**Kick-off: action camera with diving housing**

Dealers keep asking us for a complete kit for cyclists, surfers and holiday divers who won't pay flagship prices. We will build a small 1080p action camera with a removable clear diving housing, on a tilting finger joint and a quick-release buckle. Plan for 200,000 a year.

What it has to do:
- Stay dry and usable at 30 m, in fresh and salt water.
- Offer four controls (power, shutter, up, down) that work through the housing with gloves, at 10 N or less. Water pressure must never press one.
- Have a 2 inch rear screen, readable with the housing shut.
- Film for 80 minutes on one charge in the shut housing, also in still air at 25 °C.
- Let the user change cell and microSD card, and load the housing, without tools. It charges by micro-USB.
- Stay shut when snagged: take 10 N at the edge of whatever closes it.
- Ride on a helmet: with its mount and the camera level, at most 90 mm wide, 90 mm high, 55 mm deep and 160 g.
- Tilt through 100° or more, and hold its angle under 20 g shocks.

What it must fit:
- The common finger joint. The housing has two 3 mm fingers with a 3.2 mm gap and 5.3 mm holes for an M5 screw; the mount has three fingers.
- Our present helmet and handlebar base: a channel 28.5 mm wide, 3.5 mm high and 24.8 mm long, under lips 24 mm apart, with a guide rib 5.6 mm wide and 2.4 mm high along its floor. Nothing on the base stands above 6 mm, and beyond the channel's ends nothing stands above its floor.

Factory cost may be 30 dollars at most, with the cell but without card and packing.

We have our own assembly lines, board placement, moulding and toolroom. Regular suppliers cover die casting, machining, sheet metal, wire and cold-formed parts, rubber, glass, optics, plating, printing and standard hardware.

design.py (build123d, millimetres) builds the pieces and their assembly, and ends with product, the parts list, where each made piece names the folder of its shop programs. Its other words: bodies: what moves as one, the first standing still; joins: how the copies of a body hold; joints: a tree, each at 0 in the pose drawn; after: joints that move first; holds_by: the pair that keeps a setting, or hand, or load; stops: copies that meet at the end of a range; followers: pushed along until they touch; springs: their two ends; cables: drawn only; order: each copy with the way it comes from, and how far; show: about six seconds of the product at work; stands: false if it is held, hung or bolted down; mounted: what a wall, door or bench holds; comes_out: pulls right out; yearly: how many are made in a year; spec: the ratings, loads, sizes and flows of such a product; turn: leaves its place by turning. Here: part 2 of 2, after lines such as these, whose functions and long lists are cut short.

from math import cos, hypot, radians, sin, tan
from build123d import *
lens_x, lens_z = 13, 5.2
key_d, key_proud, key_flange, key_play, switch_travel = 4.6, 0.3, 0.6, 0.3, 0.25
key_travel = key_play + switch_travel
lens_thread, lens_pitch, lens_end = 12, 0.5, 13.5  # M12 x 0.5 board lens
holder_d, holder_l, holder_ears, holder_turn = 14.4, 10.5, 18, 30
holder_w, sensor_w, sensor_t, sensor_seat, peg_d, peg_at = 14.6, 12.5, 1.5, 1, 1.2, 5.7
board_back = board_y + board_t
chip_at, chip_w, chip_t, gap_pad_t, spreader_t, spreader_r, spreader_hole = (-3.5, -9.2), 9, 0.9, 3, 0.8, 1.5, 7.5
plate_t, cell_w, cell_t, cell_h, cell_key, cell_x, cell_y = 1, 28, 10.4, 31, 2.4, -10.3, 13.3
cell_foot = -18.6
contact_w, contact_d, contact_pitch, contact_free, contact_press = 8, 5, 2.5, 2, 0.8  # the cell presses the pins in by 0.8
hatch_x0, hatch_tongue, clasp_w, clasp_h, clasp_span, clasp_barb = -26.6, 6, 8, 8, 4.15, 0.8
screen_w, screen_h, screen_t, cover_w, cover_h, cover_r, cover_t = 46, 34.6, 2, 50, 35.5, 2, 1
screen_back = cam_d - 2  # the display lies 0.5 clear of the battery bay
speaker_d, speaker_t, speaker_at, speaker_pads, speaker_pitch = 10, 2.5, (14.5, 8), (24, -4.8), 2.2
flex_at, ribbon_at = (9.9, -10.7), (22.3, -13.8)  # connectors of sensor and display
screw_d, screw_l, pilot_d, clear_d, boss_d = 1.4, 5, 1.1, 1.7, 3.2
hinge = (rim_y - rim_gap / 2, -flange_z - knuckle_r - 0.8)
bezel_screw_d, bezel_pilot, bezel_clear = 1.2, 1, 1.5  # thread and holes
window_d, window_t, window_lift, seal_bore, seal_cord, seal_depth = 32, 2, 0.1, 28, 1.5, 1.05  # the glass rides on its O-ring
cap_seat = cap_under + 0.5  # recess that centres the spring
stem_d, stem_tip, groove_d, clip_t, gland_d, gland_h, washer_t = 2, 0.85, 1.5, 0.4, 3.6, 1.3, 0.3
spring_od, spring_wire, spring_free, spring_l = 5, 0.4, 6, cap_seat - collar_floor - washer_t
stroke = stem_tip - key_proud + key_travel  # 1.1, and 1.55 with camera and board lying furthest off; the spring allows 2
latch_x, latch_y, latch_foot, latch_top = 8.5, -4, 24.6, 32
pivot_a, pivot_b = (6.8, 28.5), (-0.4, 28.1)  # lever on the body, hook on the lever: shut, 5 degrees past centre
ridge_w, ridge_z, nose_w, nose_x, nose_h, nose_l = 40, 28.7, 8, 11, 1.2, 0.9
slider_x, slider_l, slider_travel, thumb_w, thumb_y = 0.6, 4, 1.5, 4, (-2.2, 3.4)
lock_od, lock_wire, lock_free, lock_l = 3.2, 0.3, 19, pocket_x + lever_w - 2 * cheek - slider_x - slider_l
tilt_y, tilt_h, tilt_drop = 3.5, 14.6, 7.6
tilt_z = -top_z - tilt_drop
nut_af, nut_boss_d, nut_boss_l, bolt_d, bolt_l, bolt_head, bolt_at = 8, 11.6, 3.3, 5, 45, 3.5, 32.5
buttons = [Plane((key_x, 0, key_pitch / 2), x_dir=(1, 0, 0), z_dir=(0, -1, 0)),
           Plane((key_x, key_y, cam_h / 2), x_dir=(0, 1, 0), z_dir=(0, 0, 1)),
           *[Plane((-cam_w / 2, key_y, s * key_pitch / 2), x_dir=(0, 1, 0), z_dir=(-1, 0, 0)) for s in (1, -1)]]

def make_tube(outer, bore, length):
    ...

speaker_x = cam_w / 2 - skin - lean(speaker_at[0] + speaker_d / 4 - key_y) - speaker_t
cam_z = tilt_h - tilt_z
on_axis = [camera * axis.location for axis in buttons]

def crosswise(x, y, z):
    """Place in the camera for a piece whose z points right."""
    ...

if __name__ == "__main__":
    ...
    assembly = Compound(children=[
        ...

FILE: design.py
        crosswise(speaker_x, *speaker_at) * make_tube(speaker_d, 0, speaker_t),  # Speaker-1
    ])


def made(folder, material, finish, **more):
    return {"folder": folder, "material": material, "finish": finish, **more}


def bought(name, finish, material, **more):
    return {"bought": name, "finish": finish, "material": material, **more}


def copies(piece, count=4):
    return [f"{piece}-{n + 1}" for n in range(count)]


def point(x, y, z):
    return [x, y, z + cam_z]


def put(names, way, travel=20, **more):
    return {"put": names if isinstance(names, list) else [names], "from": list(way), "travel": travel, **more}

X, Y, Z = Vector(1, 0, 0), Vector(0, 1, 0), Vector(0, 0, 1)
steel, black = "stainless steel 304", "black plastic"
keys = ["power", "shutter", "up", "down"]
stems = ["Front switch stem-1", *copies("Edge switch stem", 3)]
switches = ["Front switch-1", *copies("Edge switch", 3)]
hardware = [(n, name, axis.z_dir) for n, (name, axis) in enumerate(zip(keys, buttons), 1)]
inner = ["Camera shell-1", "Front panel-1", "Frame-1", "Battery door-1", "Screen cover-1", "Display-1", "Main board-1", *copies("Board screw", 5), "Lens holder-1",
         "Image sensor-1", "Lens-1", "Lens glass-1", *switches, "Battery contacts-1", "Battery-1", "Speaker-1", "Processor-1", "Thermal pad-1", "Heat spreader-1",
         "USB socket-1", "Card socket-1"]
tilt_range = [-38, 85]

product = {
    "name": "Action camera in a waterproof housing",
    "yearly": 200000,
    "pieces": {
        "Housing": made("housing", "PC", "clear"),
        "Door": made("door", "PC", "clear"),
        "Gasket": made("gasket", "silicone", "white plastic"),
        "Pad": made("pad", "foam", "black rubber"),
        "Bezel": made("bezel", "PC", black),
        "Plunger": made("plunger", steel, "chrome"),  # this and the cap nut are polished stainless steel, not plated
        "Button spring": made("button_spring", steel, "stainless steel"),
        "Latch lever": made("lever", "PC", black),
        "Latch hook": made("hook", "PC", black),
        "Slider": made("slider", "acetal (POM)", black),
        "Slider spring": made("slider_spring", steel, "stainless steel"),
        "Hinge pin": made("hinge_pin", steel, "stainless steel"),
        "Lever pin": made("lever_pin", steel, "stainless steel"),
        "Hook pin": made("hook_pin", steel, "stainless steel"),
        "Buckle": made("buckle", "PC", black),
        "Knob": made("knob", "PC", black),
        "Camera shell": made("shell", "ABS", black),
        "Front panel": made("panel", "ABS", black),
        "Frame": made("frame", "ABS", black),
        "Battery door": made("hatch", "ABS", black),
        "Key": made("key", "ABS", black),
        "Lens holder": made("holder", "ABS", black, threads=[{"male": False, "d": lens_thread, "pitch": lens_pitch, "from": [0, 0, 0], "to": [0, 0, -holder_l]}]),
        "Screen cover": made("cover", "acrylic", "clear"),
        "Main board": made("board", "FR4", "green plastic"),
        "Heat spreader": made("spreader", "aluminium 1050-H14", "aluminium"),
        "Cap nut": bought("DIN1587 M5", "chrome", steel),
        "Bolt": bought(f"ISO4017 M{bolt_d}x{bolt_l}", "stainless steel", steel),
        "Bezel screw": bought(f"TAPPING {bezel_screw_d}x{screw_l}", "stainless steel", steel),
        "Board screw": bought(f"TAPPING {screw_d}x{screw_l}", "stainless steel", steel),
        "Washer": bought("ISO7089 M2", "stainless steel", steel),
        "E-clip": bought(f"DIN6799 {groove_d}", "stainless steel", "stainless spring steel 301"),
        "Stem seal": bought(f"ORING {stem_d}x1", "black rubber", "rubber NBR"),
        "Window seal": bought(f"ORING {seal_bore}x{seal_cord}", "black rubber", "silicone"),
        "Window": bought(f"toughened, coated glass disc {window_d} x {window_t}", "clear", "glass", grams=4),
        "Lens": bought("wide-angle board lens M12 x 0.5 with infrared filter", black, "PC", grams=4,
                       threads=[{"male": True, "d": lens_thread, "pitch": lens_pitch, "from": [0, 0, -1.5], "to": [0, 0, -lens_end]}]),
        "Lens glass": bought("wide-angle board lens M12 x 0.5 with infrared filter", "clear", "glass", grams=1),
        "Image sensor": bought("CMOS image sensor 1080p on a flex with stiffener, 2.8, 1.8 and 1.2 V", "dark grey plastic", "FR4", grams=1),
        "Processor": bought("1080p video processor with memory, QFN-64 9 x 9, 0.95 W at most", black, "bakelite", grams=0.2),
        "USB socket": bought("micro-USB socket 7.5 x 5.5 x 2.6", "stainless steel", steel, grams=0.3),
        "Card socket": bought("microSD socket 14 x 15 x 1.6, push to lock and eject", "stainless steel", steel, grams=0.5),
        "Thermal pad": bought(f"soft thermal gap pad {chip_w} x {chip_w} x {gap_pad_t}, 3 W/mK", "grey rubber", "silicone", grams=0.7),
        "Display": bought("TFT display 2.0 inch with backlight and ribbon, 3.3 V 0.15 W", "#101820 plastic", "glass", grams=7),
        "Battery": bought("lithium-ion pack 3.7 V 900 mAh with protection circuit and thermistor", "dark grey plastic", "ABS", grams=16),
        "Battery contacts": bought(f"battery connector, 3 sprung pins at {contact_pitch} mm, stroke 1.4, 0.6 N each at {contact_press}", "gold", "brass C260", grams=0.4),
        "Speaker": bought("speaker 10 mm 32 ohm 0.25 W", "zinc steel", "steel DC01", grams=1),
        "Front switch": bought("tactile switch 5.1 x 5.1 x 3.5, 1.6 N, with return spring", "dark grey plastic", "PA6", grams=0.1),
        "Front switch stem": bought("tactile switch 5.1 x 5.1 x 3.5, 1.6 N, with return spring", black, "PA6", grams=0.02),
        "Edge switch": bought("side-push tactile switch 3.5 x 2.9, 1.6 N, with return spring", "dark grey plastic", "PA6", grams=0.05),
        "Edge switch stem": bought("side-push tactile switch 3.5 x 2.9, 1.6 N, with return spring", black, "PA6", grams=0.01),
    },
    "bodies": {
        "buckle": ["Buckle-1", "Cap nut-1"],
        "thumbscrew": ["Bolt-1", "Knob-1"],
        "housing": ["Housing-1", "Window seal-1", "Window-1", "Bezel-1", *copies("Bezel screw", 8), *copies("Button spring"), *copies("Washer"),
                    *copies("Stem seal"), *inner],
        "door": ["Door-1", "Gasket-1", "Hinge pin-1", *copies("Pad")],
        "lever": ["Latch lever-1", "Lever pin-1", "Slider spring-1"],
        "hook": ["Latch hook-1", "Hook pin-1"],
        "slider": ["Slider-1"],
        **{f"{name} plunger": [f"Plunger-{n}", f"E-clip-{n}"] for n, name, _ in hardware},
        **{f"{name} key": [f"Key-{n}"] for n, name, _ in hardware},
        **{f"{name} switch": [stems[n - 1]] for n, name, _ in hardware},
    },
    "joins": [
        ["Cap nut-1", "Buckle-1", "press"], ["Knob-1", "Bolt-1", "overmould"],
        ["Hinge pin-1", "Door-1", "press"], ["Lever pin-1", "Latch lever-1", "press"], ["Hook pin-1", "Latch hook-1", "press"],
        ["Lens glass-1", "Lens-1", "glue"],  # the lens is bought as one sealed unit
        *[[seal, "Housing-1", "press"] for seal in copies("Stem seal")],  # squeezed in its gland, and kept there by the spring on the washer
        ["Gasket-1", "Door-1", "press"],
        *[[pad, "Door-1", "glue"] for pad in copies("Pad")],
        *[[f"E-clip-{n}", f"Plunger-{n}", "snap"] for n, *_ in hardware],
        ["Front panel-1", "Camera shell-1", "snap"], ["Battery door-1", "Camera shell-1", "snap"],
        *[[part, "Camera shell-1", "glue"] for part in ("Screen cover-1", "Display-1", "Speaker-1")],  # on double-sided tape
        ["Heat spreader-1", "Front panel-1", "glue"], ["Thermal pad-1", "Heat spreader-1", "glue"],  # both are self-adhesive
        ["Image sensor-1", "Lens holder-1", "glue"], ["Lens-1", "Lens holder-1", "glue"],
        *[[part, "Main board-1", "solder"] for part in [*switches, "Battery contacts-1", "Processor-1", "USB socket-1", "Card socket-1"]],
    ],
    "joints": [
        # At 0 the knob just seats; about half a turn more bends the fingers together
        {"name": "thumbscrew", "type": "screw", "on": "buckle", "moves": "thumbscrew", "at": point(0, tilt_y, tilt_z), "axis": X, "pitch": 0.8, "range": [0, 2520], "comes_out": True},
        {"name": "tilt", "type": "hinge", "on": "buckle", "moves": "housing", "at": point(0, tilt_y, tilt_z), "axis": X, "range": tilt_range,
         "after": {"thumbscrew": 360}, "holds_by": ["Knob-1", "Buckle-1"]},
        {"name": "slider", "type": "slide", "on": "lever", "moves": "slider", "at": point(slider_x, *pivot_b), "axis": X, "range": [0, slider_travel]},
        # In use the lever moves first and carries the hook off the door's noses, then the hook swings clear, then the door opens.
        {"name": "lever", "type": "hinge", "on": "housing", "moves": "lever", "at": point(latch_x, *pivot_a), "axis": -X, "range": [0, 90],
         "after": {"slider": slider_travel, "hook": 90}, "holds_by": ["Slider-1", "Housing-1"]},
        {"name": "hook", "type": "hinge", "on": "lever", "moves": "hook", "at": point(latch_x, *pivot_b), "axis": X, "range": [0, 175],
         "after": {"door": 30}, "holds_by": "hand"},
        {"name": "door", "type": "hinge", "on": "housing", "moves": "door", "at": point(0, *hinge), "axis": -X, "range": [0, 183],
         "after": {"slider": slider_travel, "lever": 90, "hook": 165}, "holds_by": "hand"},
        *[{"name": name, "type": "slide", "on": "housing", "moves": f"{name} plunger", "at": on_axis[n - 1].position, "axis": -way, "range": [0, stroke]} for n, name, way in hardware],
        *[{"name": f"{name} {part}", "type": "slide", "on": "housing", "moves": f"{name} {part}", "at": on_axis[n - 1].position, "axis": -way, "range": [0, travel]}
          for n, name, way in hardware for part, travel in (("key", key_travel), ("switch", switch_travel))],
    ],
    "followers": [  # the switch's dome returns the key, which is free over its last key_play
        *[{"joint": f"{name} key", "between": [f"Key-{n}", f"Plunger-{n}"], "toward": -1} for n, name, _ in hardware],
        *[{"joint": f"{name} switch", "between": [stems[n - 1], f"Key-{n}"], "toward": -1} for n, name, _ in hardware]],
    "springs": [
        {"copy": "Slider spring-1", "from": ["slider", point(slider_x + slider_l, *pivot_b)], "to": ["lever", point(slider_x + slider_l + lock_l, *pivot_b)]},
        *[{"copy": f"Button spring-{n}", "from": ["housing", on_axis[n - 1].position + way * (cap_seat - spring_l)],
           "to": [f"{name} plunger", on_axis[n - 1].position + way * cap_seat]} for n, name, way in hardware],
    ],

    "order": [
        {"group": "board", "steps": [
            {"put": ["Main board-1"]}, put("Processor-1", -Y), put("USB socket-1", -Y), put("Card socket-1", -Y),
            put(["Front switch-1", "Front switch stem-1"], -Y),
            *[put([switch, stem], -Y) for switch, stem in zip(switches[1:], stems[1:])],
            put("Battery contacts-1", Y), put("Lens holder-1", Y), put(copies("Board screw", 5)[3:], -Y), put("Image sensor-1", Y)]},
        {"group": "panel", "steps": [{"put": ["Front panel-1"]}, put("Heat spreader-1", Y), put("Thermal pad-1", Y)]},
        {"group": "camera", "steps": [
            {"put": ["Camera shell-1"]}, put("Screen cover-1", Y), put("Display-1", -Y, 30),
            *[{"put": [f"Key-{n}"], "path": [-way * 3, -Y * 15]} for n, _, way in hardware[1:]],
            {"put": ["Speaker-1"], "path": [-X * 6, -Y * 25]}, put("Frame-1", -Y, 30), put("@board", -Y, 30), put(copies("Board screw", 3), -Y),
            put(["Lens-1", "Lens glass-1"], -Y), put("Key-1", -Y), put("@panel", -Y), put("Battery-1", -Z, 40),
            {"put": ["Battery door-1"], "turn": {"at": point(hatch_x0, cell_y, cell_foot), "axis": Y, "angle": 24}, "path": [X * 1.2 - Z * 0.5, -Z * 10]}]},
        {"group": "door", "steps": [{"put": ["Door-1"]}, put("Gasket-1", -Y), put(copies("Pad"), -Y)]},
        {"group": "housing", "steps": [
            {"put": ["Housing-1"]},
            *[put(f"{piece}-{n}", way) for n, _, way in hardware for piece in ("Stem seal", "Washer", "Button spring", "Plunger")],
            *[put(f"E-clip-{n}", axis.x_dir, 4) for n, axis in enumerate(buttons, 1)],
            put("Window seal-1", -Y), put("Window-1", -Y), put("Bezel-1", -Y), put(copies("Bezel screw", 8), -Y),
            put("@camera", Y, 40), put("@door", Y), put("Hinge pin-1", X, 60),
            # The latch is pinned together open, with slider and spring held in the lever, and is shut afterwards
            {"put": ["Slider-1"], "path": [X * slider_travel, Z * 10]}, put("Slider spring-1", Z), put("Latch lever-1", Z), put("Lever pin-1", X, 40),
            {"put": ["Latch hook-1"], "path": [Y * (nose_l + 0.4), Z * 15]}, put("Hook pin-1", X, 40)]},
        {"group": "thumbscrew", "steps": [{"put": ["Bolt-1"]}, put("Knob-1", X, 50)]},  # the knob is moulded over the bolt
        {"group": "buckle", "steps": [{"put": ["Buckle-1"]}, put("Cap nut-1", -X)]},
        {"put": ["@housing"]}, put("@buckle", -Z, 30), put("@thumbscrew", X, 30),
    ],
    "cables": [
        {"d": 0.8, "finish": "#c87820 plastic", "through": [  # the sensor's flex
            ["housing", point(flex_at[0] + 4.5, board_back + 1, flex_at[1]), X], ["housing", point(lens_x + 3.5, cell_y, flex_at[1]), Y],
            ["housing", point(lens_x, board_back + holder_l + sensor_t, lens_z - sensor_w / 2), Z]]},
        {"d": 0.8, "finish": "#c87820 plastic", "through": [  # the display's ribbon is plugged in with the board still outside, and then lies in a loop
            ["housing", point(ribbon_at[0], board_back + 1, ribbon_at[1] + 4.5), Z], ["housing", point(ribbon_at[0], 11, -9), -Z],
            ["housing", point(ribbon_at[0], 13, -17), Y], ["housing", point(ribbon_at[0] - 1, 16.5, -4), Y],
            ["housing", point(ribbon_at[0] - 2, screen_back - screen_t, -16), Y]]},
        *[{"d": 0.7, "finish": f"{colour} plastic", "through": [
            ["housing", point(speaker_pads[0] + s * speaker_pitch / 2, board_back, speaker_pads[1]), Y], ["housing", point(22, cell_y - 1 + 1.5 * s, 0), Z],
            ["housing", point(speaker_x, speaker_at[0] + 1.5 * s, speaker_at[1]), X]]} for colour, s in (("red", 1), ("black", -1))],
    ],
    "stops": [
        {"joint": "tilt", "at": tilt_range[0], "between": ["Housing-1", "Buckle-1"]}, {"joint": "tilt", "at": tilt_range[1], "between": ["Bezel-1", "Buckle-1"]},
        {"joint": "lever", "at": 0, "between": ["Latch lever-1", "Housing-1"]}, {"joint": "lever", "at": 90, "between": ["Latch lever-1", "Housing-1"]},
        *[{"joint": name, "at": 0, "between": [f"E-clip-{n}", "Housing-1"]} for n, name, _ in hardware],
    ],
    "spec": {"size": [78, 48, 79], "grams": 142, "volts": 3.7, "watts": 1.7, "run_hours": 1.5, "ip": 68, "use": "bicycle, outdoor, wet"},
    "stands": False, "mounted": ["Buckle-1"],
    "show": [
        {"move": {"power": stroke}, "seconds": 0.4}, {"move": {"power": 0}, "light": True, "seconds": 0.3},
        {"move": {"shutter": stroke}, "seconds": 0.4}, {"move": {"shutter": 0}, "seconds": 0.3},
        {"move": {"thumbscrew": 360}, "seconds": 0.6}, {"move": {"tilt": 30}, "seconds": 0.9}, {"move": {"thumbscrew": 0}, "seconds": 0.6},
        {"move": {"slider": slider_travel}, "seconds": 0.3}, {"move": {"lever": 54, "hook": 42.3}, "seconds": 0.5}, {"move": {"lever": 90, "hook": 165}, "seconds": 0.8},
        {"move": {"door": 95}, "seconds": 1.2},
    ],
}
